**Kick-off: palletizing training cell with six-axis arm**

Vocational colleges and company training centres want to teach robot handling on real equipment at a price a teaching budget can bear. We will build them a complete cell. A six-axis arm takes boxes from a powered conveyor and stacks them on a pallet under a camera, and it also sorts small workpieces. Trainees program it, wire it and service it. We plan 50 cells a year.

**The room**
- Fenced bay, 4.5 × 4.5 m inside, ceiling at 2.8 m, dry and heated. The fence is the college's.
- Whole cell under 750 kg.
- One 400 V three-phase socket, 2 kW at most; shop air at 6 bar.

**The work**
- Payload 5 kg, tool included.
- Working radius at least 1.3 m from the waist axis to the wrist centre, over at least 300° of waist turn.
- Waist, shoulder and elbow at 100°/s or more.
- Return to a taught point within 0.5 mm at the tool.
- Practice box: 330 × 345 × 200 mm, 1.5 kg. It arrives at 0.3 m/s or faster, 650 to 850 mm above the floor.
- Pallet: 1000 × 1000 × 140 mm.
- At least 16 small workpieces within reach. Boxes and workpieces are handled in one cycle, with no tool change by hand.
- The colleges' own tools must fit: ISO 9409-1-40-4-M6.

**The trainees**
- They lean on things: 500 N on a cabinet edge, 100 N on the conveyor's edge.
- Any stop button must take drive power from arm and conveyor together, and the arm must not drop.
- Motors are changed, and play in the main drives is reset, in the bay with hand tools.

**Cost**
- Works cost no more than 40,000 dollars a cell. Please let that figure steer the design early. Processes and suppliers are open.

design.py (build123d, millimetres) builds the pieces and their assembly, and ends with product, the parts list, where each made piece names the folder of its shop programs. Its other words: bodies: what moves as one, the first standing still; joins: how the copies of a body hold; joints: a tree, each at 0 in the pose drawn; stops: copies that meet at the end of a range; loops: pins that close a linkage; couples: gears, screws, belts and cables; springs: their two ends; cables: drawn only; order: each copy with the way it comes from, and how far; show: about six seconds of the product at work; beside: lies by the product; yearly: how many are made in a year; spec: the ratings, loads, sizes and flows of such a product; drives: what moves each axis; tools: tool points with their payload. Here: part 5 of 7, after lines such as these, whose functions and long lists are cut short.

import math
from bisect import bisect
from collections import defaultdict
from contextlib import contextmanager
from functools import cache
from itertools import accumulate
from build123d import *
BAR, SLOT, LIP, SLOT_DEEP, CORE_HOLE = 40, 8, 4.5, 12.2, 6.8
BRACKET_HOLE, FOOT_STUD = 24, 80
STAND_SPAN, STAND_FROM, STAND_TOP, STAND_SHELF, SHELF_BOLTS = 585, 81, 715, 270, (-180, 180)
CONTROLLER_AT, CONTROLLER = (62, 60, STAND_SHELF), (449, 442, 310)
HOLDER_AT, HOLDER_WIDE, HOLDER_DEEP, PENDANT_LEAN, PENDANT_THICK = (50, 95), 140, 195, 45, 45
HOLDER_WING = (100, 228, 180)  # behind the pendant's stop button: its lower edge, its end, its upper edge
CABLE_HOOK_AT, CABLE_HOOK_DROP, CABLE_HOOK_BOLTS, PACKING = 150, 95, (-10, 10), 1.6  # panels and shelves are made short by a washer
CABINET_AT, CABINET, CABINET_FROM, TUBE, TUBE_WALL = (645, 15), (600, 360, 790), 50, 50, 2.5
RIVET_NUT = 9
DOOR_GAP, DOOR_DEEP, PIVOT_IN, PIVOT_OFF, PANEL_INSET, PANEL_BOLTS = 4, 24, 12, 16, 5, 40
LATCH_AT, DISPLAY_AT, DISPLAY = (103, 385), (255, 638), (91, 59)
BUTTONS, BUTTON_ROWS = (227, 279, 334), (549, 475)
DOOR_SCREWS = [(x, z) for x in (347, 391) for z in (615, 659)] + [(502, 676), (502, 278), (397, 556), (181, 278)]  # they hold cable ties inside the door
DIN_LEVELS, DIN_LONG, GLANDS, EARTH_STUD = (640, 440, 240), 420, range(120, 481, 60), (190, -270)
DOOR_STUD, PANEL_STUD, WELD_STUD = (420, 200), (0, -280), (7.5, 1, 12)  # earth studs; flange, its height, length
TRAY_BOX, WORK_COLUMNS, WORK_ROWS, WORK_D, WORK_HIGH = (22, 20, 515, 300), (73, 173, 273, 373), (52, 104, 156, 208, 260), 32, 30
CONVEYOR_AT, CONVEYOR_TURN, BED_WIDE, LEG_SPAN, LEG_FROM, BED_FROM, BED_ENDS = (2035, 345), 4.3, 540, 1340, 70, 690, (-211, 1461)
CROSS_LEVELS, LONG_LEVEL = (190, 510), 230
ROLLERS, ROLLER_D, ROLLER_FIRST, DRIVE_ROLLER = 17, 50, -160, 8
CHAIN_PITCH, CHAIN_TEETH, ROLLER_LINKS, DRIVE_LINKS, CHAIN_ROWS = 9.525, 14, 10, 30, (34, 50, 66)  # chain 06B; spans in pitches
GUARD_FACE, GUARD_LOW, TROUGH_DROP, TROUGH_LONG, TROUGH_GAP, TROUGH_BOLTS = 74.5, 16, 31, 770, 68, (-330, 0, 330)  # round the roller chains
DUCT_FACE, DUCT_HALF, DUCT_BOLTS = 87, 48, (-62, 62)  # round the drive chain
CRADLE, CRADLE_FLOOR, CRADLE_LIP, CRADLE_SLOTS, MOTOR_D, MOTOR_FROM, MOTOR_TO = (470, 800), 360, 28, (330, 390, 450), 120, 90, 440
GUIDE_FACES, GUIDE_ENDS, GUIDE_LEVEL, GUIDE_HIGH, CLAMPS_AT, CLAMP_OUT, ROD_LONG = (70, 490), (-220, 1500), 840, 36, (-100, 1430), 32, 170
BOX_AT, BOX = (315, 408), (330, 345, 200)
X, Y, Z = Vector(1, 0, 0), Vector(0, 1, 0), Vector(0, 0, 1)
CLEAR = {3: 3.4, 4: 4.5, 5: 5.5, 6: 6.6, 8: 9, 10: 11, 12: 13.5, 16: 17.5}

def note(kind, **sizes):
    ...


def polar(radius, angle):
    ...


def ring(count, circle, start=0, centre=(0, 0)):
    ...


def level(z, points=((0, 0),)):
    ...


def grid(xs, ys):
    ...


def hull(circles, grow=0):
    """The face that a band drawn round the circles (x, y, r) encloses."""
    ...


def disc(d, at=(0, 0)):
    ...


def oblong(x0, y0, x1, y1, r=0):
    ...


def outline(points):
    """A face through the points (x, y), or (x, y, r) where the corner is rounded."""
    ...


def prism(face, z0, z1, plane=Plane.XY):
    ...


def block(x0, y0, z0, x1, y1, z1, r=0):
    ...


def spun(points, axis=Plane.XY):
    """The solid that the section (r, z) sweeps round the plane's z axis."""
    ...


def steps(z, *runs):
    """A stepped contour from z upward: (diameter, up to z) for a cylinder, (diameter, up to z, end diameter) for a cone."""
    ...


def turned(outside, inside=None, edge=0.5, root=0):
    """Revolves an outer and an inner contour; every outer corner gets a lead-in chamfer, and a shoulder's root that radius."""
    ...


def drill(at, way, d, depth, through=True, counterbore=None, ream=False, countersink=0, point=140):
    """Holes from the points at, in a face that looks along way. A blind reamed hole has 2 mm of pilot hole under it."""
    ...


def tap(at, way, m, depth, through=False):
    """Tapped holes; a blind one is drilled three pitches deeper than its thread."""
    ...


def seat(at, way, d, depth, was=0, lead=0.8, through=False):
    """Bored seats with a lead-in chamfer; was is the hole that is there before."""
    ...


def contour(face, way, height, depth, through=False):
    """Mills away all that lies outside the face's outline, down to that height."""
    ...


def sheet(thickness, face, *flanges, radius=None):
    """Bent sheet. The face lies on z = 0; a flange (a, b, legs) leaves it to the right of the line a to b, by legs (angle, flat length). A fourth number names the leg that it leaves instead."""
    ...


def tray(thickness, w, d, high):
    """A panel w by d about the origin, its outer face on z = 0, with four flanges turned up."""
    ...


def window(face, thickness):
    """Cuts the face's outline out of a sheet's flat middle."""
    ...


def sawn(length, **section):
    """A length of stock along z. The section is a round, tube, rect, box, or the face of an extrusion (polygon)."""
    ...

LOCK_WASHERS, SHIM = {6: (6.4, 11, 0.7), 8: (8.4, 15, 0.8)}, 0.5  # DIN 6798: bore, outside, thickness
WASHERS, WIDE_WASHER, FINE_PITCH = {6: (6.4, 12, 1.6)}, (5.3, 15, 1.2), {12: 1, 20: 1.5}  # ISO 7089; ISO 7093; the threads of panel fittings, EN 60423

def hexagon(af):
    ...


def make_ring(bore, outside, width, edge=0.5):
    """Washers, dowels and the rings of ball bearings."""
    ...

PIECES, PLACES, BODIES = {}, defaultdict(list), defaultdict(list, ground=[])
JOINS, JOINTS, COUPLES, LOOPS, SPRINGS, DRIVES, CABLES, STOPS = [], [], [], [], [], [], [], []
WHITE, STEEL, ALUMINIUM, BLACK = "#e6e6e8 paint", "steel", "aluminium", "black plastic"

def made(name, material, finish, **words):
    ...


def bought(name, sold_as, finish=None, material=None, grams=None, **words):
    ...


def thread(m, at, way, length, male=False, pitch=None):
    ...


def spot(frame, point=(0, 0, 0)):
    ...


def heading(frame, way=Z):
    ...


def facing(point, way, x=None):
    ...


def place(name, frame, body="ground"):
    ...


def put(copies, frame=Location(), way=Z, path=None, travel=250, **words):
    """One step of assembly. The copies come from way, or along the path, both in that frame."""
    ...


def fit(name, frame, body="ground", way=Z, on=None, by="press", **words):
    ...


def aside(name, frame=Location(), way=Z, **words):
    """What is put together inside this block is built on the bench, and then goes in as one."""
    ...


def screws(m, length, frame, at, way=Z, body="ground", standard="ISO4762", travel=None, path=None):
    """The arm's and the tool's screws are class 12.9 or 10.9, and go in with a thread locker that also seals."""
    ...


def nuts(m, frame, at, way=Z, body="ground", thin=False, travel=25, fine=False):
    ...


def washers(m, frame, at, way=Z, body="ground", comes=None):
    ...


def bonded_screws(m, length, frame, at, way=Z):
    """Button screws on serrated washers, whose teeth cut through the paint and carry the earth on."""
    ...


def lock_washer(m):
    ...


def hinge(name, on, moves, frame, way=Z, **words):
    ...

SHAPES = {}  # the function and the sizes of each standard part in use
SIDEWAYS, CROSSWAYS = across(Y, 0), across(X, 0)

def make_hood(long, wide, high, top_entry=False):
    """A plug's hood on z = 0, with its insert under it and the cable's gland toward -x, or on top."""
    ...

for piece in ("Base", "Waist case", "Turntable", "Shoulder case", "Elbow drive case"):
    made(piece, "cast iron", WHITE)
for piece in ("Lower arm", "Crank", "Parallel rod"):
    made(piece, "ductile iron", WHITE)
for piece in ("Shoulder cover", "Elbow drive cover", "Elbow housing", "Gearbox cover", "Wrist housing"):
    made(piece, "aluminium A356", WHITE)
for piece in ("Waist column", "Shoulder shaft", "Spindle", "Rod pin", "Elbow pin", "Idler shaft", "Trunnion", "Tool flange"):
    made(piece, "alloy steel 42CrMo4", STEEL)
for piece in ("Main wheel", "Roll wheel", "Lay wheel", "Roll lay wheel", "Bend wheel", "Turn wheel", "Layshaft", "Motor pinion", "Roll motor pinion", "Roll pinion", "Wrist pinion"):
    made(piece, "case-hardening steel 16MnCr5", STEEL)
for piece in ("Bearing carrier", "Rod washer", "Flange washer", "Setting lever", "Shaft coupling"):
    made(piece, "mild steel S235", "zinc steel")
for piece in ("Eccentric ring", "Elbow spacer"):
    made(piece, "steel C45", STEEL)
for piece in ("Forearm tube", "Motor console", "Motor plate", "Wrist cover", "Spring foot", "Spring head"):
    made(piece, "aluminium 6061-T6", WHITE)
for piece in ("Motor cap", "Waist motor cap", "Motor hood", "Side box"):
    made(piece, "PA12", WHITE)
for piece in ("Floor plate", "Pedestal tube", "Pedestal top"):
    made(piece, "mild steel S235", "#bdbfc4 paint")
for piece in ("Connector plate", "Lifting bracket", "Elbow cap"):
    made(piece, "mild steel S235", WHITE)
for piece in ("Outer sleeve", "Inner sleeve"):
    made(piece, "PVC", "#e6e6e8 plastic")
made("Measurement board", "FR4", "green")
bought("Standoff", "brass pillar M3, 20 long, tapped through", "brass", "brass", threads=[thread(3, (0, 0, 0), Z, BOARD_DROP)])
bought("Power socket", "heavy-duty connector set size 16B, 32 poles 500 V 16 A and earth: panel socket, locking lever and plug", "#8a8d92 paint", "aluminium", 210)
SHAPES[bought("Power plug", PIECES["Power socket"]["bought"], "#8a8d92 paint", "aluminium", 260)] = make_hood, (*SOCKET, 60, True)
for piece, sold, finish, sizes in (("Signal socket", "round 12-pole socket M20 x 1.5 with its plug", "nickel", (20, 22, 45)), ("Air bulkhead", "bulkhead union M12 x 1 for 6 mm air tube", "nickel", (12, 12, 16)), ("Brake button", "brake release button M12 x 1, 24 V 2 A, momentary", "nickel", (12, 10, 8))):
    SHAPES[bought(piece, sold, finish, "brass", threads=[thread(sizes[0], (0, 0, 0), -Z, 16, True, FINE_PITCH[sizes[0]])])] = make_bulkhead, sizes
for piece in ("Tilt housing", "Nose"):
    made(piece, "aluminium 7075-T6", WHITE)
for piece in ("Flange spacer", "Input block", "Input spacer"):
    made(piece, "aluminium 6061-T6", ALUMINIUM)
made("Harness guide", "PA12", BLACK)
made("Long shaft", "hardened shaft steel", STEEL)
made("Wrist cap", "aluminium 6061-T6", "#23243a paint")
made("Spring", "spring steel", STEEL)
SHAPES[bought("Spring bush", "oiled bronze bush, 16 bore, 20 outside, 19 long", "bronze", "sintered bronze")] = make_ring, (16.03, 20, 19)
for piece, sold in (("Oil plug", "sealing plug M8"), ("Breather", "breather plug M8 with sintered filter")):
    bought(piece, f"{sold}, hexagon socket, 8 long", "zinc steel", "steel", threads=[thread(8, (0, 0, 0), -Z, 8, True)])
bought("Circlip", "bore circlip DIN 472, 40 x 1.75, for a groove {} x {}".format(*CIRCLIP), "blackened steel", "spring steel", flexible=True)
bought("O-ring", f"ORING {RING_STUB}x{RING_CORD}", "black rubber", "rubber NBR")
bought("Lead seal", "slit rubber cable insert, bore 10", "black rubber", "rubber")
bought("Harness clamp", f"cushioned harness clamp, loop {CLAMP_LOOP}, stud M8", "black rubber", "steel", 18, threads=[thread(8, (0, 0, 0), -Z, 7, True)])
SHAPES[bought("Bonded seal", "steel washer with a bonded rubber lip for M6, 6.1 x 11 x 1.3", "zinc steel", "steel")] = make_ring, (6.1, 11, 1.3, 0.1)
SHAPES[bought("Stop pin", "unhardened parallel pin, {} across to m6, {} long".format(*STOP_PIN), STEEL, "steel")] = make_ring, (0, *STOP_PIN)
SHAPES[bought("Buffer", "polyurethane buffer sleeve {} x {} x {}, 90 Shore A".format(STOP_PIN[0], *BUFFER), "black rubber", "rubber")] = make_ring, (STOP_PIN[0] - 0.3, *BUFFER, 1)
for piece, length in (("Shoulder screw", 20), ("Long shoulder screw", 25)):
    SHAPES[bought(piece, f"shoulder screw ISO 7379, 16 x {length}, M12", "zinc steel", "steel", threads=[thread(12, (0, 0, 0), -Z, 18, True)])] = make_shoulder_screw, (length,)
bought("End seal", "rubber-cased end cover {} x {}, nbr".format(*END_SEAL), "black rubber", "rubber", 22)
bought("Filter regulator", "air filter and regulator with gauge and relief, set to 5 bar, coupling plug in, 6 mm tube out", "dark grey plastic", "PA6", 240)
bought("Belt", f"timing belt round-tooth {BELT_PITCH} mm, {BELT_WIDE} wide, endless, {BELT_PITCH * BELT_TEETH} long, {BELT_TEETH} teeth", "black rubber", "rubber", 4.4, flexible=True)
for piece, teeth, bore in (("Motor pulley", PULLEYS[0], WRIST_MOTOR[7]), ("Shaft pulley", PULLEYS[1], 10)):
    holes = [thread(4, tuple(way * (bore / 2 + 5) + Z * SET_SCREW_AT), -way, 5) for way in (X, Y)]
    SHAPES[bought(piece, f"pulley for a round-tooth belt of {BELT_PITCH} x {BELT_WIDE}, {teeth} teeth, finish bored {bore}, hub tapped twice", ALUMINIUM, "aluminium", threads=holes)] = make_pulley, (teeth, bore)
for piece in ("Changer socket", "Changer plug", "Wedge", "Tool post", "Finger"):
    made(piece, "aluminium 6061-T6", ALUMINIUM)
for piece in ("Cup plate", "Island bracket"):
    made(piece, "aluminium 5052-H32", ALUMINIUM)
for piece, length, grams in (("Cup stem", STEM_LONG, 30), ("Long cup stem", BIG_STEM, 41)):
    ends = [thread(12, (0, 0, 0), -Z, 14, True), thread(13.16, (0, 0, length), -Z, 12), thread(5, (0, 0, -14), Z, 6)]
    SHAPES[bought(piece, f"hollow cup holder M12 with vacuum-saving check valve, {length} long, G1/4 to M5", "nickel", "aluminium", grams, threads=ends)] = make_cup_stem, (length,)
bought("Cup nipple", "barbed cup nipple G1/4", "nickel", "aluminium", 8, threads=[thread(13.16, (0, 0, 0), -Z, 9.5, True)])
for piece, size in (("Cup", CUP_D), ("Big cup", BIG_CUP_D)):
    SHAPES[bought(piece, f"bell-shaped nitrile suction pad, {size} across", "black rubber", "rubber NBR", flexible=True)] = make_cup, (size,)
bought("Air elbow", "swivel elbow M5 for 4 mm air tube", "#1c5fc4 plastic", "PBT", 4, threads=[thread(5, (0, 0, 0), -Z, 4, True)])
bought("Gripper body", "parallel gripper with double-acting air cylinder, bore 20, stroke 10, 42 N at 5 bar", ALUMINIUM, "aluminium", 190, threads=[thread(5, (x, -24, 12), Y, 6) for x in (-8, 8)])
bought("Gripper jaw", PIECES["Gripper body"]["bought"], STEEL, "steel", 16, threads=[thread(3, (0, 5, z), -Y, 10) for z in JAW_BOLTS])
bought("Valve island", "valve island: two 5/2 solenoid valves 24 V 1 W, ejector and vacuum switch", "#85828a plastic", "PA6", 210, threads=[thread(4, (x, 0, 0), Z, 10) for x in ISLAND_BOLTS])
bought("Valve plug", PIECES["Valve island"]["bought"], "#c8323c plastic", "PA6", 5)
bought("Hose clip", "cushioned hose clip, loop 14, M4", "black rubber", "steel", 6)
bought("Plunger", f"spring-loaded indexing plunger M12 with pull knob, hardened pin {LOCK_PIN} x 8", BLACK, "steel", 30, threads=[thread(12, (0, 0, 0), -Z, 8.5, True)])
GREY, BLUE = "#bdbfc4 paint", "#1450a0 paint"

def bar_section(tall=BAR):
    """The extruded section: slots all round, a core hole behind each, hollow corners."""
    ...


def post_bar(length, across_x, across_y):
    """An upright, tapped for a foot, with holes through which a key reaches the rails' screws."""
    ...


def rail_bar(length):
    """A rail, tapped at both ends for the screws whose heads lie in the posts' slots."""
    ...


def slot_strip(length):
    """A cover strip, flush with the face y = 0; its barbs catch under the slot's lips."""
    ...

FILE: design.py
def make_corner_bracket():
    with BuildPart() as bracket:
        add(prism(outline([(0, 0), (BAR, 0), (BAR, 6), (6, BAR), (0, BAR)]), -14, 14))
        add(block(6, 6, -11, BAR, BAR, 11), mode=Mode.SUBTRACT)
        add([prism(disc(CLEAR[6], (BRACKET_HOLE, 0)), -6, 0, SIDEWAYS), prism(disc(CLEAR[6], (BRACKET_HOLE, 0)), 0, 6, CROSSWAYS)], mode=Mode.SUBTRACT)
    return bracket.part


@cache
def make_end_cap(tall):
    with BuildPart() as cap:
        add(block(-BAR / 2, -tall / 2, 0, BAR / 2, tall / 2, 4, 3))
        fillet(cap.faces().sort_by(Axis.Z)[-1].edges(), 1.5)
        add([prism(disc((CORE_HOLE if tall > BAR else 5) + 0.08, at), -8, 0) for at in (grid([0], (-BAR / 2, BAR / 2)) if tall > BAR else grid((-15, 15), (-15, 15)))])
    return cap.part


def make_foot_stud():
    with BuildPart() as stud:
        add([prism(hexagon(17), 21, 28), spun([(0, 5), *steps(5, (16, 13), (10, 21), (12, 27 + FOOT_STUD), (12, 28 + FOOT_STUD, 10)), (0, 28 + FOOT_STUD)])])
    return stud.part


def make_foot_pad():
    with BuildPart() as pad:
        add(spun([(0, 0), (25, 0), (25, 5), (23, 8), (15, 15), (12, 18), (5.1, 18), (5.1, 13), (8, 13), (8, 5), (0, 5)]))
    return pad.part


bought("Hammer nut", "quarter-turn slot nut M6 for 8 mm slots", "zinc steel", "steel", threads=[thread(6, (0, 0, 2.2), -Z, 7.2)])
bought("Corner bracket", "die-cast corner bracket 40 x 40 x 28", "#b4b6ba paint", "aluminium")
bought("Foot stud", "adjustable machine foot, stud M12 x 80, pad 50 across", "zinc steel", "steel", threads=[thread(12, (0, 0, 28), Z, FOOT_STUD, True)])
bought("Foot pad", PIECES["Foot stud"]["bought"], BLACK, "PA6")

for piece, size in (("End cap", BAR), ("Tall end cap", 2 * BAR)):
    SHAPES[bought(piece, f"profile end cap {BAR} x {size}", BLACK, "PA6")] = make_end_cap, (size,)


def hammer_nuts(frame, at, way, along):
    """Nuts under the points of a profile's face. Each drops into the slot, which runs along, and turns a quarter."""
    for p in at:
        nut = frame * facing(Vector(p) - way * LIP, way, along)
        fit("Hammer nut", nut, travel=25, turn={"at": spot(nut), "axis": heading(nut), "angle": 90})


def strips(name, frame, bar, turns, across_=0):
    for turn in turns:
        fit(name, frame * Rot(0, 0, turn) * Pos(across_, BAR / 2, 0), way=Y, on=bar, by="snap", travel=20)


def rail(name, frame, length, strip, turns):
    """The screws' heads slide down the posts' slots, and are tightened through the posts."""
    with aside(f"{name} {len(PLACES[name]) + 1}", travel=700):
        bar = fit(name, frame)
        for z, way in ((-LIP, -Z), (length + LIP, Z)):
            screws(8, 20, frame, [(0, 0, z)], way, standard="ISO7380")
        strips(strip, frame, bar, turns)


def corner_bracket(frame, corner, first, second):
    """In the corner between two profiles that run off along first and second."""
    at = frame * facing(corner, first.cross(second), first)
    for run, out in ((X, Y), (Y, X)):
        hammer_nuts(at, [run * BRACKET_HOLE], out, run)
    fit("Corner bracket", at, way=Vector(1, 1).normalized(), travel=40)
    for run, out in ((X, Y), (Y, X)):
        screws(6, 16, at, [run * BRACKET_HOLE + out * 6], out, standard="ISO7380", travel=18)


def foot(frame, under):
    """A levelling foot with its lock nut, screwed into what ends at that height."""
    with aside(f"foot {len(PLACES['Foot pad']) + 1}", frame, -Z, travel=80):
        put([place("Foot pad", frame), place("Foot stud", frame)])
        nuts(12, frame, [(0, 0, under - 6)], thin=True, travel=FOOT_STUD)


def lying(origin, way):
    """The frame of a level bar that starts at origin; its y is up."""
    return facing(origin, way, Z.cross(way))


# ======================================================================== controller stand
STAND_RAIL, STAND_POST = STAND_SPAN - BAR, STAND_TOP - 4 - STAND_FROM
STAND_LEVELS = (STAND_SHELF - BAR / 2, STAND_TOP - BAR / 2)
CONTROLLER_FRONT = facing(CONTROLLER_AT, -Y, X)
CONTROLLER_PLUGS = (("Wide plug", 60, 212), ("Controller plug", 45, 82), ("Controller plug", 103, 82))
PENDANT = Pos(HOLDER_AT[0] + 5, HOLDER_AT[1] + 5, STAND_TOP + 72) * Rot(PENDANT_LEAN, 0, 0)


def make_stand_post():
    levels = [z - STAND_FROM for z in STAND_LEVELS]
    return post_bar(STAND_POST, levels, levels)


def make_stand_rail():
    return rail_bar(STAND_RAIL)


def make_stand_strip():
    return slot_strip(STAND_RAIL)


def make_post_strip():
    return slot_strip(STAND_POST)


def holder_bolts():
    return [(HOLDER_AT[0] + x, HOLDER_AT[1] + HOLDER_DEEP - 25) for x in (30, HOLDER_WIDE - 30)]


def shelf(holes):
    """It lies face down, its y toward the front."""
    with BuildPart() as panel:
        tray(1.5, STAND_RAIL - PACKING, STAND_RAIL - PACKING, 32)
        for s in (-1, 1):
            drill([(s * (STAND_RAIL - PACKING) / 2, y, BAR / 2) for y in SHELF_BOLTS], X * s, CLEAR[6], 1.5)
        if holes:
            drill([(x - (STAND_SPAN - PACKING) / 2, STAND_SPAN / 2 - y, 1.5) for x, y in holes], Z, CLEAR[5], 1.5)
    return panel.part


def make_top_shelf():
    return shelf(holder_bolts())


def make_lower_shelf():
    return shelf(())


def make_cable_hook():
    """It hangs under a rail, whose underside is z = 0, and carries the spare lengths of cable."""
    with BuildPart() as hook:
        sheet(3, outline([(-14, -18), (16, -18, 4), (16, 18, 4), (-14, 18)]), ((-14, 18), (-14, -18), [(90, CABLE_HOOK_DROP - 9), (-90, 46), (-90, 40)]))
        drill(level(3, grid([0], CABLE_HOOK_BOLTS)), Z, CLEAR[6], 3)
    return hook.part


def make_pendant_holder():
    """A ribbed wing carries its slope on behind the pendant's stop button, so that a blow on the button goes into the holder."""
    slope, (low, end, high), side = Pos(5, 5, 72) * Rot(PENDANT_LEAN, 0, 0) * Pos(0, 0, -PENDANT_THICK), HOLDER_WING, HOLDER_WIDE - 9
    notch, top = polar(PENDANT_THICK, PENDANT_LEAN - 90), polar(170, PENDANT_LEAN)
    notch = (5 + notch[0], 72 + notch[1])
    shape = outline([(0, 0), (HOLDER_DEEP, 0), (HOLDER_DEEP, 128, 12), (notch[0] + top[0], notch[1] + top[1], 4), notch, (5, 72), (0, 72, 2)])
    with BuildPart() as holder:
        add(prism(shape, 0, HOLDER_WIDE, CROSSWAYS))
        add(prism(outline([(4, 4), (HOLDER_DEEP, 4), (HOLDER_DEEP, 112), (notch[0] + top[0], notch[1] + top[1] - 8), (notch[0], notch[1] - 6), (4, 66)]), 4, HOLDER_WIDE - 4, CROSSWAYS), mode=Mode.SUBTRACT)
        add(slope * prism(outline([(side, low), (end, low, 10), (end, high, 10), (side + 24, high), (side, high - 14)]), -5, 0))
        add([slope * prism(outline([(side, -2), (end - 4, -2), (end - 4, -6), (side + 4, -48), (side, -48)]), -v - 5, -v, SIDEWAYS) for v in (low + 8, high - 20)])
        drill([(x - HOLDER_AT[0], y - HOLDER_AT[1], 4) for x, y in holder_bolts()], Z, CLEAR[5], 4)
    return holder.part


def make_pendant_case():
    with BuildPart() as case:
        add(prism(outline([(-18, 0, 10), (146, 0), (152, -32, 14), (215, -32, 30), (255, 30, 30), (246, 150, 30), (222, 186, 16), (160, 186, 12), (152, 172), (-18, 172, 16)]), -PENDANT_THICK, 0))
        fillet(case.faces().sort_by(Axis.Z)[-1].outer_wire().edges(), 6)
        add([block(5, 16, -2, 140, 132, 0, 3), prism(disc(50, (210, 88)), -10, 0)], mode=Mode.SUBTRACT)
        add([spun([(0, -10), *steps(-10, (26, 0, 10), (10, 12), (22, 26), (22, 30, 14)), (0, 30)], Plane((210, 88, 0))), prism(disc(16, (60, -24)), -50, -18, CROSSWAYS), block(30, 172, -26, 110, 180, -12, 3)])
    return case.part


def make_pendant_screen():
    with BuildPart() as screen:
        add(block(5, 16, -2, 140, 132, -0.5, 3))
    return screen.part


def make_pendant_keys():
    with BuildPart() as keys:
        add(prism(outline([(148, 8, 4), (160, -14, 10), (204, -14, 16), (214, 34, 12), (178, 54), (178, 122), (204, 126, 6), (204, 144, 6), (148, 144, 6)]), 0, 0.6))
        add([prism(disc(13, p), 0.6, 2) for p in [*[(163, y) for y in (56, 76, 96, 116)], *[(x, 135) for x in (158, 176, 194)], *ring(4, 32, 0, (183, 14))]])
    return keys.part


def make_mushroom():
    with BuildPart() as head:
        add(spun([(0, 0), *steps(0, (20, 10), (40, 20), (40, 25, 34), (34, 28, 18)), (0, 28)]))
    return head.part


def make_stop_collar():
    with BuildPart() as collar:
        add(spun([(0, 0), *steps(0, (52, 2), (32, 10)), (0, 10)]))
    return collar.part


def make_lit_lens():
    with BuildPart() as lens:
        add(spun([(0, 0), *steps(0, (23, 4), (23, 5, 19)), (0, 5)]))
    return lens.part


def make_turn_knob():
    with BuildPart() as knob:
        add([prism(disc(24), 0, 4), block(-3.5, -14, 4, 3.5, 14, 17, 2)])
    return knob.part


def make_controller_case():
    """x across its front, y up from the shelf, z out of its front."""
    wide, deep, high = CONTROLLER
    with BuildPart() as case:
        add(block(0, 10, -deep, wide, 10 + high, 0, 4))
        add([prism(disc(30, p), -10, 0, SIDEWAYS) for p in grid((40, wide - 40), (40 - deep, -40))])
        vents = [(x, 200, 305) for x in range(150, 305, 10)] + [(x, 62, 150) for x in (*range(150, 245, 10), *range(315, 440, 10))]
        add([block(140, 14, -1, 141.5, 6 + high, 0), prism(oblong(252, 55, 304, 152, 4) - oblong(253.5, 56.5, 302.5, 150.5, 2.5), -1, 0)], mode=Mode.SUBTRACT)  # seams of the front cover and its hatch
        add([block(x, y0, -2, x + 4, y1, 0) for x, y0, y1 in vents], mode=Mode.SUBTRACT)
    return case.part


def make_plug_panel():
    with BuildPart() as panel:
        add([block(10, 22, 0, 136, 314, 3, 3), block(18, 150, 3, 102, 274, 18, 5), *[block(x, 50, 3, x + 46, 114, 18, 4) for x in (22, 80)], prism(disc(26, (116, 278)), 3, 40), prism(disc(14, (74, 35)), 3, 25)])
        add([block(28, 160, 6, 92, 264, 18, 2), *[block(x + 9.5, 60, 6, x + 36.5, 104, 18, 2) for x in (22, 80)]], mode=Mode.SUBTRACT)
    return panel.part


def make_switch_panel():
    with BuildPart() as panel:
        add([block(322, 168, 0, 444, 314, 3, 5), block(334, 258, 3, 382, 306, 8, 4), *[prism(disc(30, (x, 226)), 3, 8) for x in (360, 420)]])
    return panel.part


def make_mode_key():
    """The spare, which hangs beside the mode switch."""
    with BuildPart() as key:
        add(prism(disc(22) + hull([(0, 0, 4), (0, -36, 3)]) - disc(5, (0, 5)), 0, 2))
    return key.part


def make_pendant_collar():
    return make_ring(20, 42, 6, 1)


def parts_of(sold_as, material, *parts):
    """The pieces (name, function, finish, grams) of one bought unit."""
    for name, shape, finish, grams in parts:
        SHAPES[bought(name, sold_as, finish, material, grams)] = shape, ()


for piece in ("Stand post", "Stand rail"):
    made(piece, "aluminium 6063-T6", ALUMINIUM)
for piece in ("Top shelf", "Lower shelf"):
    made(piece, "steel DC01", GREY)
made("Pendant holder", "PA12", BLACK)
made("Cable hook", "mild steel S235", "black paint")
parts_of("compact six-axis robot controller 230 V 1.5 kVA, with drives, plugs, main switch, mode key and stop button", "steel", ("Controller case", make_controller_case, "#b9bcc0 paint", 28000), ("Plug panel", make_plug_panel, "#3a3c42 paint", 700),
         ("Switch panel", make_switch_panel, "#55575f paint", 200), ("Controller knob", make_turn_knob, BLACK, 8), ("Controller lamp", make_lit_lens, "white plastic", 3), ("Mode key", make_mode_key, "nickel", 6),
         ("Controller stop collar", make_stop_collar, "#f0b400 plastic", 10), ("Controller stop", make_mushroom, "#e01e1e plastic", 14))
parts_of("teach pendant 24 V with touch screen, joystick, enabling switch and stop button", "ABS", ("Pendant case", make_pendant_case, "#4c4e55 plastic", 1050), ("Pendant screen", make_pendant_screen, "#8fa3ad plastic", 80),
         ("Pendant keys", make_pendant_keys, "#c9ccd2 plastic", 15), ("Pendant collar", make_pendant_collar, "#f0b400 plastic", 6), ("Pendant stop", make_mushroom, "#e01e1e plastic", 14))
for piece, grams, sizes in (("Wide plug", 520, (120, 80, 90)), ("Controller plug", 170, (60, 43, 36, True))):
    SHAPES[bought(piece, PIECES["Controller case"]["bought"], "#8a8d92 paint", "aluminium", grams)] = make_hood, sizes


def build_stand():
    corners_ = [(0, 0), (STAND_SPAN, 0), (STAND_SPAN, STAND_SPAN), (0, STAND_SPAN)]
    with aside("stand", path=[(0, 0, 200), (0, -900, 0)]):
        posts = [fit("Stand post", Pos(*p, STAND_FROM)) for p in corners_]
        for z, name in zip(STAND_LEVELS, ("Lower shelf", "Top shelf")):
            for p, way in zip(corners_, (X, Y, -X, -Y)):
                rail("Stand rail", lying(Vector(*p, z) + way * BAR / 2, way), STAND_RAIL, "Stand strip", (0, 90))
            top = facing((STAND_SPAN / 2, STAND_SPAN / 2, z + BAR / 2), -Z, X)
            for s in (-1, 1):
                hammer_nuts(top, [(s * STAND_RAIL / 2, y, BAR / 2) for y in SHELF_BOLTS], X * -s, Y)
            fit(name, top := top * Pos(-PACKING / 2, 0), way=-Z, travel=500)
            washers(6, top, [((STAND_RAIL - PACKING) / 2, y, BAR / 2) for y in SHELF_BOLTS], X, comes=-Z)
            for s in (-1, 1):
                screws(6, 12, top, [(s * ((STAND_RAIL - PACKING) / 2 - 1.5), y, BAR / 2) for y in SHELF_BOLTS], X * -s, standard="ISO7380", path=[(-40 * s, 0, 0), (0, 0, 100)])
        for p, post in zip(corners_, posts):
            fit("End cap", Pos(*p, STAND_TOP - 4), on=post, travel=30)
            foot(Pos(*p), STAND_FROM)
        under, bolts = facing((0, CABLE_HOOK_AT, STAND_TOP - BAR), -Z, X), grid([0], CABLE_HOOK_BOLTS)
        hammer_nuts(under, level(0, bolts), Z, Y)
        fit("Cable hook", under, travel=40)
        screws(6, 12, under, level(3, bolts), standard="ISO7380")
        holder = fit("Pendant holder", Pos(*HOLDER_AT, STAND_TOP))
        screws(5, 12, Location(), level(STAND_TOP - 1.5, holder_bolts()), -Z, standard="ISO7380", travel=100)
        nuts(5, Location(), level(STAND_TOP + 4, holder_bolts()))
    for p, post, turn in zip(corners_, posts, (90, 180, 270, 0)):
        strips("Post strip", Pos(*p, STAND_FROM), post, (turn, turn + 90))
    front = CONTROLLER_FRONT
    parts = [("Controller case", Location()), ("Plug panel", Location()), ("Switch panel", Location()), ("Controller knob", Pos(358, 282, 8)), ("Controller knob", Pos(360, 226, 8) * Rot(0, 0, 35)),
             ("Controller lamp", Pos(420, 226, 8)), ("Mode key", Pos(386, 228, 3)), ("Controller stop collar", Pos(415, 282, 3)), ("Controller stop", Pos(415, 282, 13))]
    parts += [(name, Pos(x, y, 18) * Rot(0, 0, 90)) for name, x, y in CONTROLLER_PLUGS]
    case, *_ = put([place(name, front * at) for name, at in parts], front, travel=600)
    JOINS.append([case, "Lower shelf-1", "rests"])
    case, *_ = put([place(name, PENDANT * at) for name, at in (("Pendant case", Location()), ("Pendant screen", Location()), ("Pendant keys", Location()), ("Pendant collar", Pos(198, 166, 0)), ("Pendant stop", Pos(198, 166, 0)))], PENDANT)
    JOINS.append([case, holder, "rests"])


# ======================================================================== cabinet
CAB = Pos(*CABINET_AT)
OPENING = (CABINET[0] - 2 * TUBE, CABINET[1] - 2 * TUBE, CABINET[2] - CABINET_FROM - 2 * TUBE)
CABINET_MID = (CABINET[0] / 2, CABINET[1] / 2, (CABINET_FROM + CABINET[2]) / 2)
DOOR = CAB * facing((CABINET_MID[0], 0, CABINET_MID[2]), Y, X)
BACK = CAB * facing((CABINET_MID[0], CABINET[1] + 2, CABINET_MID[2]), -Y, X)
RAILS = {"Cabinet wide rail": (OPENING[0], PIVOT_IN, PIVOT_OFF), "Cabinet back rail": (OPENING[0], 0, PANEL_BOLTS), "Cabinet deep rail": (OPENING[1], PANEL_INSET + PIVOT_IN, PANEL_BOLTS)}  # length and place of the holes
MAINS_PLUG = facing((1150, 640, 31), Y, X)
DEVICES = [  # name, sold as, rail, place along it, width, height, depth
    ("Breaker", "four-pole circuit breaker with leakage trip, 400 V 10 A 30 mA", 0, -140, 72, 86, 70), ("Contactor", "three-pole contactor 400 V 9 A, coil 24 V, mirror contact", 0, -60, 45, 78, 86),
    ("Safety relay", "two-channel safety relay 24 V, monitored reset, five safety contacts", 0, 10, 68, 100, 115), ("Power supply", "rail-mounted supply, 230 V in, 24 V 5 A out", 0, 90, 40, 125, 114),
    ("Logic controller", "programmable logic controller 24 V, 14 inputs, 10 outputs", 1, -90, 110, 100, 75), ("Inverter", "frequency inverter 230 V 0.2 kW with safe torque off", 1, 90, 68, 142, 108),
    ("Terminals", "row of 30 terminals 2.5 mm2 with earth terminals", 2, 0, 186, 48, 42)]


def on_door(x, z):
    return x - CABINET_MID[0], CABINET_MID[2] - z


def nut_holes(length, inset, ends):
    """For rivet nuts, in the face that looks along y; without an inset, in the one that looks along -x."""
    return [(inset - TUBE / 2, TUBE / 2 * bool(inset), z) for z in (ends, length - ends)]


def cabinet_tube(length, inset=0, ends=0):
    with BuildPart() as tube:
        sawn(length, type="box", w=TUBE, h=TUBE, wall=TUBE_WALL, r=2 * TUBE_WALL)
        if inset:
            drill(nut_holes(length, inset, ends), Y, RIVET_NUT, TUBE_WALL)
    return tube.part


def make_cabinet_post():
    return cabinet_tube(CABINET[2] - CABINET_FROM)


def make_cabinet_wide_rail():
    return cabinet_tube(*RAILS["Cabinet wide rail"])


def make_cabinet_deep_rail():
    return cabinet_tube(*RAILS["Cabinet deep rail"])


def make_cabinet_back_rail():
    with BuildPart() as tube:
        add(cabinet_tube(OPENING[0]))
        drill(nut_holes(*RAILS["Cabinet back rail"]), -X, RIVET_NUT, TUBE_WALL)
    return tube.part


def make_foot_plate():
    half = TUBE / 2 - TUBE_WALL
    with BuildPart() as plate:
        sheet(12, oblong(-half, -half, half, half, 3))
        tap([(0, 0, 12)], Z, 12, 12, through=True)
    return plate.part


def tray_bolts():
    return [(x, sum(TRAY_BOX[1::2]) / 2) for x in (sum(WORK_COLUMNS[:2]) / 2, TRAY_BOX[2] - 60)]


def make_cabinet_top():
    with BuildPart() as top:
        sheet(2, oblong(0, 0, *CABINET[:2], 2 * TUBE_WALL))
        drill(level(2, tray_bolts()), Z, CLEAR[5], 2)
    return top.part


def make_cabinet_floor():
    with BuildPart() as floor:
        sheet(2, oblong(TUBE, TUBE, CABINET[0] - TUBE, CABINET[1] - TUBE))
        drill([(x, CABINET_MID[1], 2) for x in GLANDS], Z, 20.5, 2)
    return floor.part


def framed_panel(thick, wide, high, bolts, hole=CLEAR[6]):
    tray(thick, wide, high, DOOR_DEEP)
    for s in (-1, 1):
        drill([(x, s * high / 2, PIVOT_IN) for x in bolts], Y * s, hole, thick)


def make_side_panel():
    with BuildPart() as panel:
        framed_panel(1.5, OPENING[1] - 3, OPENING[2] - PACKING, [s * (OPENING[1] / 2 - PANEL_BOLTS) for s in (-1, 1)])
    return panel.part


def din_bolts():
    return grid((10 - DIN_LONG / 2, DIN_LONG / 2 - 10), [z - CABINET_MID[2] for z in DIN_LEVELS])


def back_bolts():
    return [(s * (OPENING[0] / 2 - PANEL_BOLTS), t * (OPENING[2] + TUBE) / 2) for s, t in grid((-1, 1), (-1, 1))]


def make_back_panel():
    x, y = OPENING[0] / 2 + 20, OPENING[2] / 2 + 40
    with BuildPart() as panel:
        sheet(2, oblong(-x, -y, x, y, 5))
        drill(level(2, [*back_bolts(), EARTH_STUD]), Z, CLEAR[6], 2)
        drill(level(2, din_bolts()), Z, CLEAR[5], 2)
    return panel.part


def display_bolts():
    return [(x * (DISPLAY[0] / 2 + 7), y * (DISPLAY[1] / 2 + 7)) for x, y in grid((-1, 1), (-1, 1))]


def make_door():
    x, y = on_door(*LATCH_AT)
    with BuildPart() as door:
        framed_panel(2, OPENING[0] - 2 * DOOR_GAP, OPENING[2] - 2 * DOOR_GAP, [OPENING[0] / 2 - PIVOT_OFF], 8.3)
        drill([(*on_door(*p), 2) for p in grid(BUTTONS, BUTTON_ROWS)], Z, 22.3, 2)  # 22 mm panel switches
        window(Pos(*on_door(*DISPLAY_AT)) * oblong(-DISPLAY[0] / 2, -DISPLAY[1] / 2, DISPLAY[0] / 2, DISPLAY[1] / 2, 2), 2)
        drill([Vector(*on_door(*DISPLAY_AT), 2) + Vector(*p) for p in display_bolts()], Z, CLEAR[3], 2)
        drill([(x, y, 2)], Z, 19.3, 2)
        drill([(x, y + v, 2) for v in (18, -55)] + [(*on_door(*p), 2) for p in DOOR_SCREWS], Z, CLEAR[4], 2)
    return door.part


def make_strike():
    with BuildPart() as strike:
        sheet(3, outline([(0, -40), (22, -40, 4), (22, 40, 4), (0, 40)]))
    return strike.part


def make_hinge_pin():
    with BuildPart() as pin:
        add(spun([(0, -9), *steps(-9, (6, 0), (7.97, DOOR_GAP + 2.3), (13, DOOR_GAP + 7.8)), (0, DOOR_GAP + 7.8)]))
        add(prism(hexagon(4), DOOR_GAP + 4.5, DOOR_GAP + 7.8), mode=Mode.SUBTRACT)
    return pin.part


def make_latch_case():
    """On the door's axes: z into the cabinet, y down."""
    with BuildPart() as case:
        add(prism(hull([(0, 15, 13), (0, -52, 13)]), -8, 0))
        fillet(case.faces().sort_by(Axis.Z)[0].edges(), 3)
        add(prism(disc(19), 0, DOOR_DEEP + 3))
        add([prism(disc(12.1), -8, DOOR_DEEP + 3), prism(disc(16.1), -8, -3), *[prism(disc(4, (0, v)), -6, 0) for v in (18, -55)]], mode=Mode.SUBTRACT)
    return case.part


def make_latch_barrel():
    with BuildPart() as barrel:
        add([spun([(0, -10), *steps(-10, (16, -3.05), (12, DOOR_DEEP + 3.05)), (0, DOOR_DEEP + 3.05)]), block(-4, -4, DOOR_DEEP + 3, 4, 4, DOOR_DEEP + 5.9)])
        add([block(-1, -5, -10, 1, 5, -5), prism(disc(5), DOOR_DEEP - 6, DOOR_DEEP + 6)], mode=Mode.SUBTRACT)
    return barrel.part


def make_latch_tongue():
    with BuildPart() as tongue:
        sheet(3, hull([(0, 0, 11), (-36, 0, 8)]))
        window(oblong(-4.1, -4.1, 4.1, 4.1), 3)
    return tongue.part


def make_display_case():
    with BuildPart() as case:
        add(block(-DISPLAY[0] / 2 - 13, -DISPLAY[1] / 2 - 13, 2, DISPLAY[0] / 2 + 13, DISPLAY[1] / 2 + 13, 32, 3))
        add([prism(disc(3, p), 2, 12) for p in display_bolts()], mode=Mode.SUBTRACT)
    return case.part


def make_display_glass():
    with BuildPart() as glass:
        add(block(0.3 - DISPLAY[0] / 2, 0.3 - DISPLAY[1] / 2, 0, DISPLAY[0] / 2 - 0.3, DISPLAY[1] / 2 - 0.3, 2, 2))
    return glass.part


def make_switch_bezel():
    """z points out of the door."""
    with BuildPart() as bezel:
        add(spun([(0, -14), *steps(-14, (22, 1.5), (29.5, 9), (29.5, 10, 27)), (0, 10)]))
    return bezel.part


def make_legend_holder():
    with BuildPart() as holder:
        add(block(-15, -32, 0, 15, 15, 1.5, 3))
        add(prism(disc(22.3), 0, 1.5), mode=Mode.SUBTRACT)
    return holder.part


def make_stop_disc():
    return make_ring(22.3, 60, 1.5, 0.3)


def make_contact_block():
    with BuildPart() as contacts:
        add([block(-15, -15, -17, 15, 15, -2, 3), *[block(x - 4.8, -19, -47, x + 4.8, 19, -17) for x in (-5, 5)]])
        add([prism(disc(22), -15, -2), *[prism(disc(6, p), -47, -44) for p in grid((-5, 5), (-14, 14))]], mode=Mode.SUBTRACT)
    return contacts.part


def make_din_rail():
    """Top-hat rail 35 x 7.5 to EN 60715."""
    half = [(13.5, 0), (13.5, 6.5), (17.5, 6.5), (17.5, 7.5), (12.5, 7.5), (12.5, 1)]
    with BuildPart() as rail_:
        add(prism(outline(half + [(-y, z) for y, z in half[::-1]]), -DIN_LONG / 2, DIN_LONG / 2, CROSSWAYS))
        add([prism(disc(CLEAR[5], (x, 0)), 0, 1) for x in (10 - DIN_LONG / 2, DIN_LONG / 2 - 10)], mode=Mode.SUBTRACT)
    return rail_.part


@cache
def make_device(wide, high, deep):
    """A unit that clips on a top-hat rail, with a step for its terminals above and below."""
    half = [(17.5, 7.5), (17.5, 6.5), (16.9, 6.5), (18, 3), (19, 3), (19, 20), (20.5, 20), (20.5, 3), (high / 2, 3), (high / 2, 0.7 * deep), (0.3 * high, 0.7 * deep), (0.3 * high, deep)]
    with BuildPart() as device:
        add(prism(outline(half + [(-y, z) for y, z in half[::-1]]), -wide / 2, wide / 2, CROSSWAYS))
        add([prism(disc(5, (x - wide / 2, s * 0.41 * high)), 0.7 * deep - 4, deep) for x in range(6, wide - 4, 12) for s in (-1, 1)], mode=Mode.SUBTRACT)
    return device.part


def make_earth_lug():
    with BuildPart() as lug:
        add([prism(hull([(0, 0, 5.5), (-10, 0, 2.5)]), 0, 1), prism(disc(5.4, (0, 2.9)), -20, -9, CROSSWAYS)])
        add([prism(disc(6.4), 0, 1), prism(disc(4, (0, 2.9)), -20, -12, CROSSWAYS)], mode=Mode.SUBTRACT)
    return lug.part


def make_weld_stud():
    flange, high, length = WELD_STUD
    with BuildPart() as stud:
        add(spun([(0, 0), *steps(0, (flange, high), (6, length - 0.6), (6, length, 4.8)), (0, length)]))
    return stud.part


def make_gland():
    with BuildPart() as gland:
        add([prism(hexagon(24), 0, 5), spun([(0, -14), *steps(-14, (20, 0), (23, 18), (23, 24, 16)), (0, 24)])])
        add(prism(disc(13), -14, 24), mode=Mode.SUBTRACT)
    return gland.part


def make_mains_plug():
    with BuildPart() as plug:
        add(spun([(0, 0), *steps(0, (24, 25, 34), (44, 70, 56), (62, 105), (56, 140)), *steps(140, (50, 105)), (0, 105)]))
        add([prism(disc(5, p), 105, 136) for p in ring(5, 26.5)])
    return plug.part


def make_work_tray():
    with BuildPart() as plate:
        note("block", low=(TRAY_BOX[0] - 3, TRAY_BOX[1] - 3, 0), high=(TRAY_BOX[2] + 3, TRAY_BOX[3] + 3, 12))
        add(block(TRAY_BOX[0] - 3, TRAY_BOX[1] - 3, 0, TRAY_BOX[2] + 3, TRAY_BOX[3] + 3, 12))
        seat(level(12, grid(WORK_COLUMNS, WORK_ROWS)), Z, WORK_D + 0.6, 6)
        drill(level(12, tray_bolts()), Z, CLEAR[5], 12, counterbore=(10, 5.5))
        contour(oblong(*TRAY_BOX, 6), Z, 0, 12, through=True)
    return plate.part


def make_workpiece():
    with BuildPart() as plug:
        turned(steps(0, (WORK_D, WORK_HIGH)), edge=1.5)
    return plug.part


for piece in ("Cabinet post", "Cabinet wide rail", "Cabinet back rail", "Cabinet deep rail", "Foot plate", "Strike"):
    made(piece, "mild steel S235", BLUE)
for piece, finish in (("Cabinet top", BLUE), ("Cabinet floor", BLUE), ("Side panel", "#cfd3d6 paint"), ("Back panel", "#cfd3d6 paint"), ("Door", "#b4b5b8 paint"), ("Latch tongue", "zinc steel")):
    made(piece, "steel DC01", finish)
made("Work tray", "acetal (POM)", "#ff9a14 plastic")
for piece, finish in (("White workpiece", "white plastic"), ("Black workpiece", BLACK)):
    made(piece, "acetal (POM)", finish, folder="workpiece")
bought("Hinge pin", "shouldered pivot screw, 8 x 6.3, M6", "zinc steel", "steel", threads=[thread(6, (0, 0, 0), -Z, 9, True)])
SHAPES[bought("Hinge spacer", "nylon spacer, 8.2 bore, 14 outside, 4 long", "white plastic", "PA6")] = make_ring, (8.2, 14, DOOR_GAP)
bought("Latch case", "quarter-turn cabinet lock with escutcheon", "chrome", "zinc", threads=[thread(4, (0, v, 0), -Z, 6) for v in (18, -55)])
bought("Latch barrel", PIECES["Latch case"]["bought"], "black paint", "zinc", threads=[thread(5, (0, 0, DOOR_DEEP + 5.9), -Z, 11.9)])
parts_of("panel display 24 V 2 W, 91 x 59", "ABS", ("Display case", make_display_case, "dark grey plastic", 160), ("Display glass", make_display_glass, "#6fa0e6 plastic", 25))
parts_of("modular 22 mm panel switch, 24 V 3 A contacts", "PA6", ("Switch bezel", make_switch_bezel, "chrome", 14), ("Contact block", make_contact_block, "grey plastic", 30), ("Start lens", make_lit_lens, "#5fe6b4 plastic", 2),
         ("Stop lens", make_lit_lens, "#8c1420 plastic", 2), ("Selector knob", make_turn_knob, BLACK, 4), ("Door stop button", make_mushroom, "#e01e1e plastic", 14))
PIECES["Display case"]["threads"] = [thread(3, (*p, 2), Z, 10) for p in display_bolts()]
PIECES["Switch bezel"]["threads"], PIECES["Contact block"]["threads"] = [thread(22, (0, 0, 0), -Z, 14, True)], [thread(22, (0, 0, -2), -Z, 13)]
bought("Legend holder", "legend holder 30 x 47 for a 22 mm switch", BLACK, "PA6")
bought("Stop disc", "yellow backing disc 60 for a 22 mm stop button", "#f0b400 plastic", "PA6")
bought("Weld stud", f"capacitor-discharge weld stud M6 x {WELD_STUD[2]}, ISO 13918 PT", "copper", "mild steel S235", threads=[thread(6, (0, 0, WELD_STUD[1]), Z, WELD_STUD[2] - WELD_STUD[1], True)])
bought("Earth lug", "crimp ring lug M6 for the earth wire, 2.5 mm2", "nickel", "copper")
SHAPES[bought("Rivet nut", "knurled blind rivet nut M6, flush head", "zinc steel", "steel", threads=[thread(6, (0, 0, 13), -Z, 13)])] = make_ring, (6, RIVET_NUT, 13, 0.2)
bought("Mains plug", "five-pole industrial plug 400 V 16 A, IEC 60309", "#c8281e plastic", "PA6", 190)
bought("Din rail", f"top-hat rail 35 x 7.5, {DIN_LONG} long", "zinc steel", "steel")
bought("Gland", "nylon gland M20 x 1.5 for cable to 13 mm, EN 62444", BLACK, "PA6", threads=[thread(20, (0, 0, 0), -Z, 14, True, FINE_PITCH[20])])
for piece, sold, _, _, *sizes in DEVICES:
    SHAPES[bought(piece, sold, "light grey plastic", "PA6", round(math.prod(sizes) / 1500))] = make_device, tuple(sizes)


def earth_stud(at, body, panel):
    """The stud is welded on the panel's inner face before coating, and is masked; its nut clamps the lug of the panel's own earth wire."""
    fit("Weld stud", at, body, on=panel, by="weld", travel=30)
    for part, z in ((lock_washer(6), 0), ("Earth lug", LOCK_WASHERS[6][2])):
        fit(part, at * Pos(0, 0, WELD_STUD[1] + z), body, travel=25)
    nuts(6, at, [(0, 0, WELD_STUD[1] + LOCK_WASHERS[6][2] + 1)], body=body)

def build_door():
    earth_stud(DOOR * Pos(*on_door(*DOOR_STUD), 2) * Rot(0, 0, 180), "door", fit("Door", DOOR, "door"))
    display, latch = DOOR * Pos(*on_door(*DISPLAY_AT)), DOOR * Pos(*on_door(*LATCH_AT))
    put([place(name, display, "door") for name in ("Display case", "Display glass")], display, travel=50)
    screws(3, 8, display, level(0, display_bolts()), -Z, "door", "ISO7380")
    screws(4, 8, DOOR, [(*on_door(*p), 0) for p in DOOR_SCREWS], -Z, "door", "ISO7380")
    nuts(4, DOOR, [(*on_door(*p), 2) for p in DOOR_SCREWS], body="door")
    for (x, z), head in zip(grid(BUTTONS, BUTTON_ROWS), ("Start lens", "Selector knob", "Stop lens", "Selector knob", "Door stop button", "Selector knob")):
        at = CAB * facing((x, 0, z), -Y, X)
        fit("Stop disc" if head == "Door stop button" else "Legend holder", at, "door", travel=20)
        body = f"selector {BUTTONS.index(x) + 1}" if head == "Selector knob" else "door"
        pair = put([place("Switch bezel", at, "door"), place(head, at * Pos(0, 0, 10) * Rot(0, 0, 45), body)], at, travel=40)
        if body != "door":
            hinge(body, "door", body, at * Pos(0, 0, 10), range=[-90, 0], holds_by=pair)
        fit("Contact block", at, "door", -Z, travel=40)
    case, barrel = put([place("Latch case", latch, "door"), place("Latch barrel", latch, "latch")], latch, -Z, travel=50)
    screws(4, 6, latch, [(0, v, 2) for v in (18, -55)], body="door", standard="ISO7380")
    hinge("latch", "door", "latch", latch * Pos(0, 0, 10), range=[0, 90], holds_by=[barrel, case])


SHAPES[bought("Latch washer", "wide washer 5.3 x 15 x 1.2", "zinc steel", "steel")] = make_ring, (5.3, 15, 1.2, 0.2)


def build_cabinet():
    wide, deep, high = CABINET
    spots = grid((TUBE / 2, wide - TUBE / 2), (TUBE / 2, deep - TUBE / 2))
    with aside("cabinet", way=-Y, travel=500):
        posts = [fit("Cabinet post", CAB * Pos(*p, CABINET_FROM)) for p in spots]
        for p, post in zip(spots, posts):
            fit("Foot plate", CAB * Pos(*p, CABINET_FROM), way=-Z, on=post, by="weld", travel=30)  # MAG; the frame is welded in a jig and coated as one
        rails = {}
        for z, up in ((CABINET_FROM + TUBE / 2, Z), (high - TUBE / 2, -Z)):
            for a, b, inward in ((0, 2, Y), (1, 3, -Y), (0, 1, X), (2, 3, -X)):
                name, length = ("Cabinet wide rail" if inward.Y > 0 else "Cabinet back rail", OPENING[0]) if inward.Y else ("Cabinet deep rail", OPENING[1])
                start = (Vector(*spots[a], z) + Vector(*spots[b], z) - inward.cross(up) * length) / 2
                rails.setdefault(up.Z, []).append(fit(name, CAB * facing(start, inward.cross(up), inward), way=-Y, on=[posts[a], posts[b]], by="weld", travel=80))
        fit("Cabinet floor", CAB * Pos(0, 0, CABINET_FROM + 10), way=-Z, on=rails[1], by="weld", travel=80)
        fit("Strike", CAB * facing((TUBE, DOOR_DEEP + 3, LATCH_AT[1]), -Y, X), on=posts[0], by="weld", travel=80)
        fit("Cabinet top", CAB * Pos(0, 0, high), on=rails[-1], by="weld", travel=80)
        for name, sizes in RAILS.items():
            for (k, at), p in grid(list(enumerate(PLACES[name], 1)), nut_holes(*sizes)):
                fit("Rivet nut", at * facing(p, Y if sizes[1] else -X) * Pos(0, 0, -13), on=f"{name}-{k}", by="crimp", travel=20)  # set after coating; its bulge isn't drawn
        for p in spots:
            foot(CAB * Pos(*p), CABINET_FROM)
        for x in GLANDS:
            fit("Gland", CAB * facing((x, CABINET_MID[1], CABINET_FROM + 10), -Z), travel=25)
            nuts(20, CAB, [(x, CABINET_MID[1], CABINET_FROM + 12)], thin=True, travel=100, fine=True)
        tray_ = fit("Work tray", CAB * Pos(0, 0, high + 2))
        screws(5, 16, CAB, level(high + 8.5, tray_bolts()))
        nuts(5, CAB, level(high, tray_bolts()), -Z, travel=100)
        with aside("door", DOOR, -Z):
            build_door()
        for s in (-1, 1):
            pin = DOOR * facing((OPENING[0] / 2 - PIVOT_OFF, s * OPENING[2] / 2, PIVOT_IN), Y * -s, X)
            fit("Hinge spacer", pin, way=Vector(heading(pin.inverse(), -Y)), travel=40)
            fit("Hinge pin", pin, travel=30)
        latch = DOOR * Pos(*on_door(*LATCH_AT), DOOR_DEEP + 3.05)
        fit("Latch tongue", latch, "latch", travel=400)
        fit("Latch washer", latch * Pos(0, 0, 3), "latch", travel=400)
        screws(5, 10, latch, [(0, 0, 4.2)], body="latch", standard="ISO7380", travel=400)
        hinge("door", "ground", "door", pin * Pos(0, 0, DOOR_GAP + 1), Z, range=[0, 111], after={"latch": 90}, holds_by="hand")
        for x, inward in ((PANEL_INSET, X), (wide - PANEL_INSET, -X)):
            side, half = CAB * facing((x, *CABINET_MID[1:]), inward, Z.cross(inward)) * Pos(0, -PACKING / 2), (OPENING[2] - PACKING) / 2
            row = lambda y: [(t * (OPENING[1] / 2 - PANEL_BOLTS), y, PIVOT_IN) for t in (-1, 1)]
            with aside(f"side panel {len(PLACES['Side panel']) + 1}", side, -Z, travel=40):
                earth_stud(side * Pos(*PANEL_STUD, 1.5) * Rot(0, 0, -90), "ground", fit("Side panel", side))
            washers(6, side, row(half), Y, comes=-Z)
            for s in (-1, 1):
                screws(6, 12, side, row(s * (half - 1.5)), Y * -s, standard="ISO7380", path=[(0, -60 * s, 0), (0, 0, 150)])
        with aside("back panel", BACK, -Z):
            fit("Back panel", BACK)
            hats = [fit("Din rail", BACK * Pos(0, z - CABINET_MID[2], 2)) for z in DIN_LEVELS]
            screws(5, 10, BACK, level(0, din_bolts()), -Z, standard="ISO7380")
            nuts(5, BACK, level(3, din_bolts()))
            screws(6, 16, BACK, level(0, [EARTH_STUD]), -Z, standard="ISO7380")  # earth stud
            for part, z, thick in ((lock_washer(6), 2, 0.7), ("Earth lug", 7.9, 1)):
                fit(part, BACK * Pos(*EARTH_STUD, z), travel=25)
                nuts(6, BACK, level(z + thick, [EARTH_STUD]))
            for name, _, row, x, *_ in DEVICES:
                fit(name, BACK * Pos(x, DIN_LEVELS[row] - CABINET_MID[2], 2), on=hats[row], by="snap", travel=30)
        bonded_screws(6, 12, BACK, level(0, back_bolts()), -Z)
    fit("Mains plug", MAINS_PLUG, way=Vector(heading(MAINS_PLUG.inverse())))
    work = put([place("White workpiece" if x > WORK_COLUMNS[0] else "Black workpiece", CAB * Pos(x, y, high + 8)) for x, y in grid(WORK_COLUMNS, WORK_ROWS)], travel=50)
    JOINS.extend([copy, tray_, "rests"] for copy in work)


# ======================================================================== conveyor
BED = Pos(*CONVEYOR_AT) * Rot(0, 0, CONVEYOR_TURN)
BED_LONG, BED_AXIS, BED_TOP = BED_ENDS[1] - BED_ENDS[0], BED_FROM + BAR, BED_FROM + 2 * BAR
CROSS_LONG, LONG_LONG = BED_WIDE - BAR, LEG_SPAN - BAR
ROLLER_SPOTS = [ROLLER_FIRST + k * ROLLER_LINKS * CHAIN_PITCH for k in range(ROLLERS)]
MOTOR_LEVEL = BED_AXIS - DRIVE_LINKS * CHAIN_PITCH
GUARD_BOLTS = [ROLLER_SPOTS[k] + ROLLER_LINKS * CHAIN_PITCH / 2 for k in (0, 5, 10, 15)]
CRADLE_BOLTS = (CRADLE[0] + 40, CRADLE[1] - 40)
STOP_BAR_AT, STOP_BAR_FROM, SENSOR_AT = BED_ENDS[1] - BAR / 2, -15, BED_ENDS[1] - 110
BOX_RUN = STOP_BAR_AT - BAR / 2 - BOX_AT[1] - BOX[1] / 2


def make_conveyor_leg():
    return post_bar(BED_FROM - LEG_FROM, [z - LEG_FROM for z in CROSS_LEVELS], [LONG_LEVEL - LEG_FROM])


def make_cross_brace():
    return rail_bar(CROSS_LONG)


def make_long_brace():
    return rail_bar(LONG_LONG)


def make_side_rail():
    with BuildPart() as rail_:
        sawn(BED_LONG, **bar_section(2 * BAR))
        drill([(BAR / 2, 0, y - BED_ENDS[0]) for y in ROLLER_SPOTS], X, CLEAR[8], BAR)
    return rail_.part


def make_stop_bar():
    length = BED_WIDE + BAR / 2 - STOP_BAR_FROM
    with BuildPart() as bar:
        sawn(length, **bar_section())
        drill([(0, BAR / 2, z) for z in (-STOP_BAR_FROM, BED_WIDE - STOP_BAR_FROM)], Y, CLEAR[6], BAR)
    return bar.part


def make_leg_strip():
    return slot_strip(BED_FROM - BAR - LEG_FROM)


def make_cross_strip():
    return slot_strip(CROSS_LONG)


def make_long_strip():
    return slot_strip(LONG_LONG)


def make_bed_strip():
    return slot_strip(CLAMPS_AT[1] - CLAMPS_AT[0] - 44)


def make_bed_end_strip():
    return slot_strip(CLAMPS_AT[0] - 22 - BED_ENDS[0])


def sprocket(z):
    """Fourteen teeth for 06B chain, a gap on the x axis."""
    r, step, points = CHAIN_PITCH / 2 / math.sin(math.pi / CHAIN_TEETH), 360 / CHAIN_TEETH, []
    for k in range(CHAIN_TEETH):
        points += [tuple((Vector(r, 0) + Vector(*polar(reach, turn))).rotate(Axis.Z, k * step))[:2] for reach, turn in ((4.3, -72), (3.5, -125), (3.5, 180), (3.5, 125), (4.3, 72))]
    return prism(outline(points), z - 2.65, z + 2.65)


@cache
def make_roller(rows):
    """Tube, hub and sprockets, along z from the near rail's middle."""
    with BuildPart() as roller:
        add(spun([(6.05, 25.1), *steps(25.1, (28, CHAIN_ROWS[2] + 12), (ROLLER_D, BED_WIDE - 34), (ROLLER_D, BED_WIDE - 30, 40), (24, BED_WIDE - 25.1)), (6.05, BED_WIDE - 25.1)]))
        add([sprocket(z) for z in CHAIN_ROWS[:rows]])
        add([prism(disc(ROLLER_D - 3), CHAIN_ROWS[2] + 30, BED_WIDE - 52), prism(disc(12.1), 0, BED_WIDE)], mode=Mode.SUBTRACT)
    return roller.part


def make_roller_axle():
    with BuildPart() as axle:
        add(spun([(4, BAR / 2), *steps(BAR / 2, (16, 25), (12, BED_WIDE - 25), (16, BED_WIDE - BAR / 2)), *steps(BED_WIDE - BAR / 2, (8, BED_WIDE - 40)), (0, BED_WIDE - 40), (0, 40), (4, 40)]))
        add([prism(hexagon(19) - disc(8), z, z + 5) for z in (BAR / 2, BED_WIDE - 25)])
    return axle.part


@cache
def make_chain(links):
    """A closed loop round two sprockets, the second on the x axis; its plates are drawn as two bands."""
    r, span_ = CHAIN_PITCH / 2 / math.sin(math.pi / CHAIN_TEETH), links * CHAIN_PITCH
    band = Face(hull([(0, 0, r + 4.1), (span_, 0, r + 4.1)]).outer_wire(), [hull([(0, 0, r - 4.1), (span_, 0, r - 4.1)]).outer_wire()])
    pins = grid([k * CHAIN_PITCH for k in range(1, links)], (-r, r)) + [(x + span_ * (x > 0), y) for x, y in ring(CHAIN_TEETH, 2 * r, 90) if abs(x) > 0.1] + grid((0, span_), (-r, r))
    with BuildPart() as chain:
        add([prism(band, 2.86, 5.4), prism(band, -5.4, -2.86), *[prism(disc(6.35, p), -2.86, 2.86) for p in pins]], clean=False)
    return chain.part


def make_chain_guard():
    """It lies on the near rail and reaches over the chains, down between the rollers' hubs, and round both ends. This comb lies on z = 0, and y is up from their axes."""
    start, end, top = BED_ENDS[0] + 3, STOP_BAR_AT - BAR / 2 - 9, BAR - 1.5
    comb = oblong(start, -TROUGH_DROP, end, top) - [oblong(start + 5, -TROUGH_DROP, end - 5, -GUARD_LOW), *[hull([(u, v, 15.5) for v in (0, -2 * GUARD_LOW)]) for u in ROLLER_SPOTS]]
    shut = [(-90, GUARD_FACE - BAR / 2 - 2)]
    with BuildPart() as guard:
        sheet(1.5, comb, ((end, top), (start, top), [(-90, GUARD_FACE + BAR / 2 - 4.5)]), ((end, -TROUGH_DROP), (end, top), shut), ((start, top), (start, -TROUGH_DROP), shut))
        drill([(u, BAR + 1.5, -GUARD_FACE) for u in GUARD_BOLTS], Y, CLEAR[6], 1.5)
    return guard.part


def make_chain_trough():
    """Shuts the chains in from below; one lies on each side of the drive chain."""
    inner, outer, half = BAR / 2 + 3, GUARD_FACE - 1.5, TROUGH_LONG / 2
    with BuildPart() as trough:
        sheet(1.5, oblong(inner, -half, outer, half), ((outer, -half), (outer, half), [(90, TROUGH_DROP - GUARD_LOW - 4.5)]), ((inner, half), (inner, -half), [(90, 18)]))
        drill([(BAR / 2 + 1.5, y, TROUGH_DROP - BAR / 2) for y in TROUGH_BOLTS], X, CLEAR[6], 1.5)
    return trough.part


def motor_feet():
    return grid((MOTOR_FROM + 15, MOTOR_FROM + 125), [ROLLER_SPOTS[DRIVE_ROLLER] + y for y in (-55, 55)])


def duct_bolts():
    return grid([ROLLER_SPOTS[DRIVE_ROLLER] + y for y in DUCT_BOLTS], (CRADLE_FLOOR + 50, BED_FROM - 40))
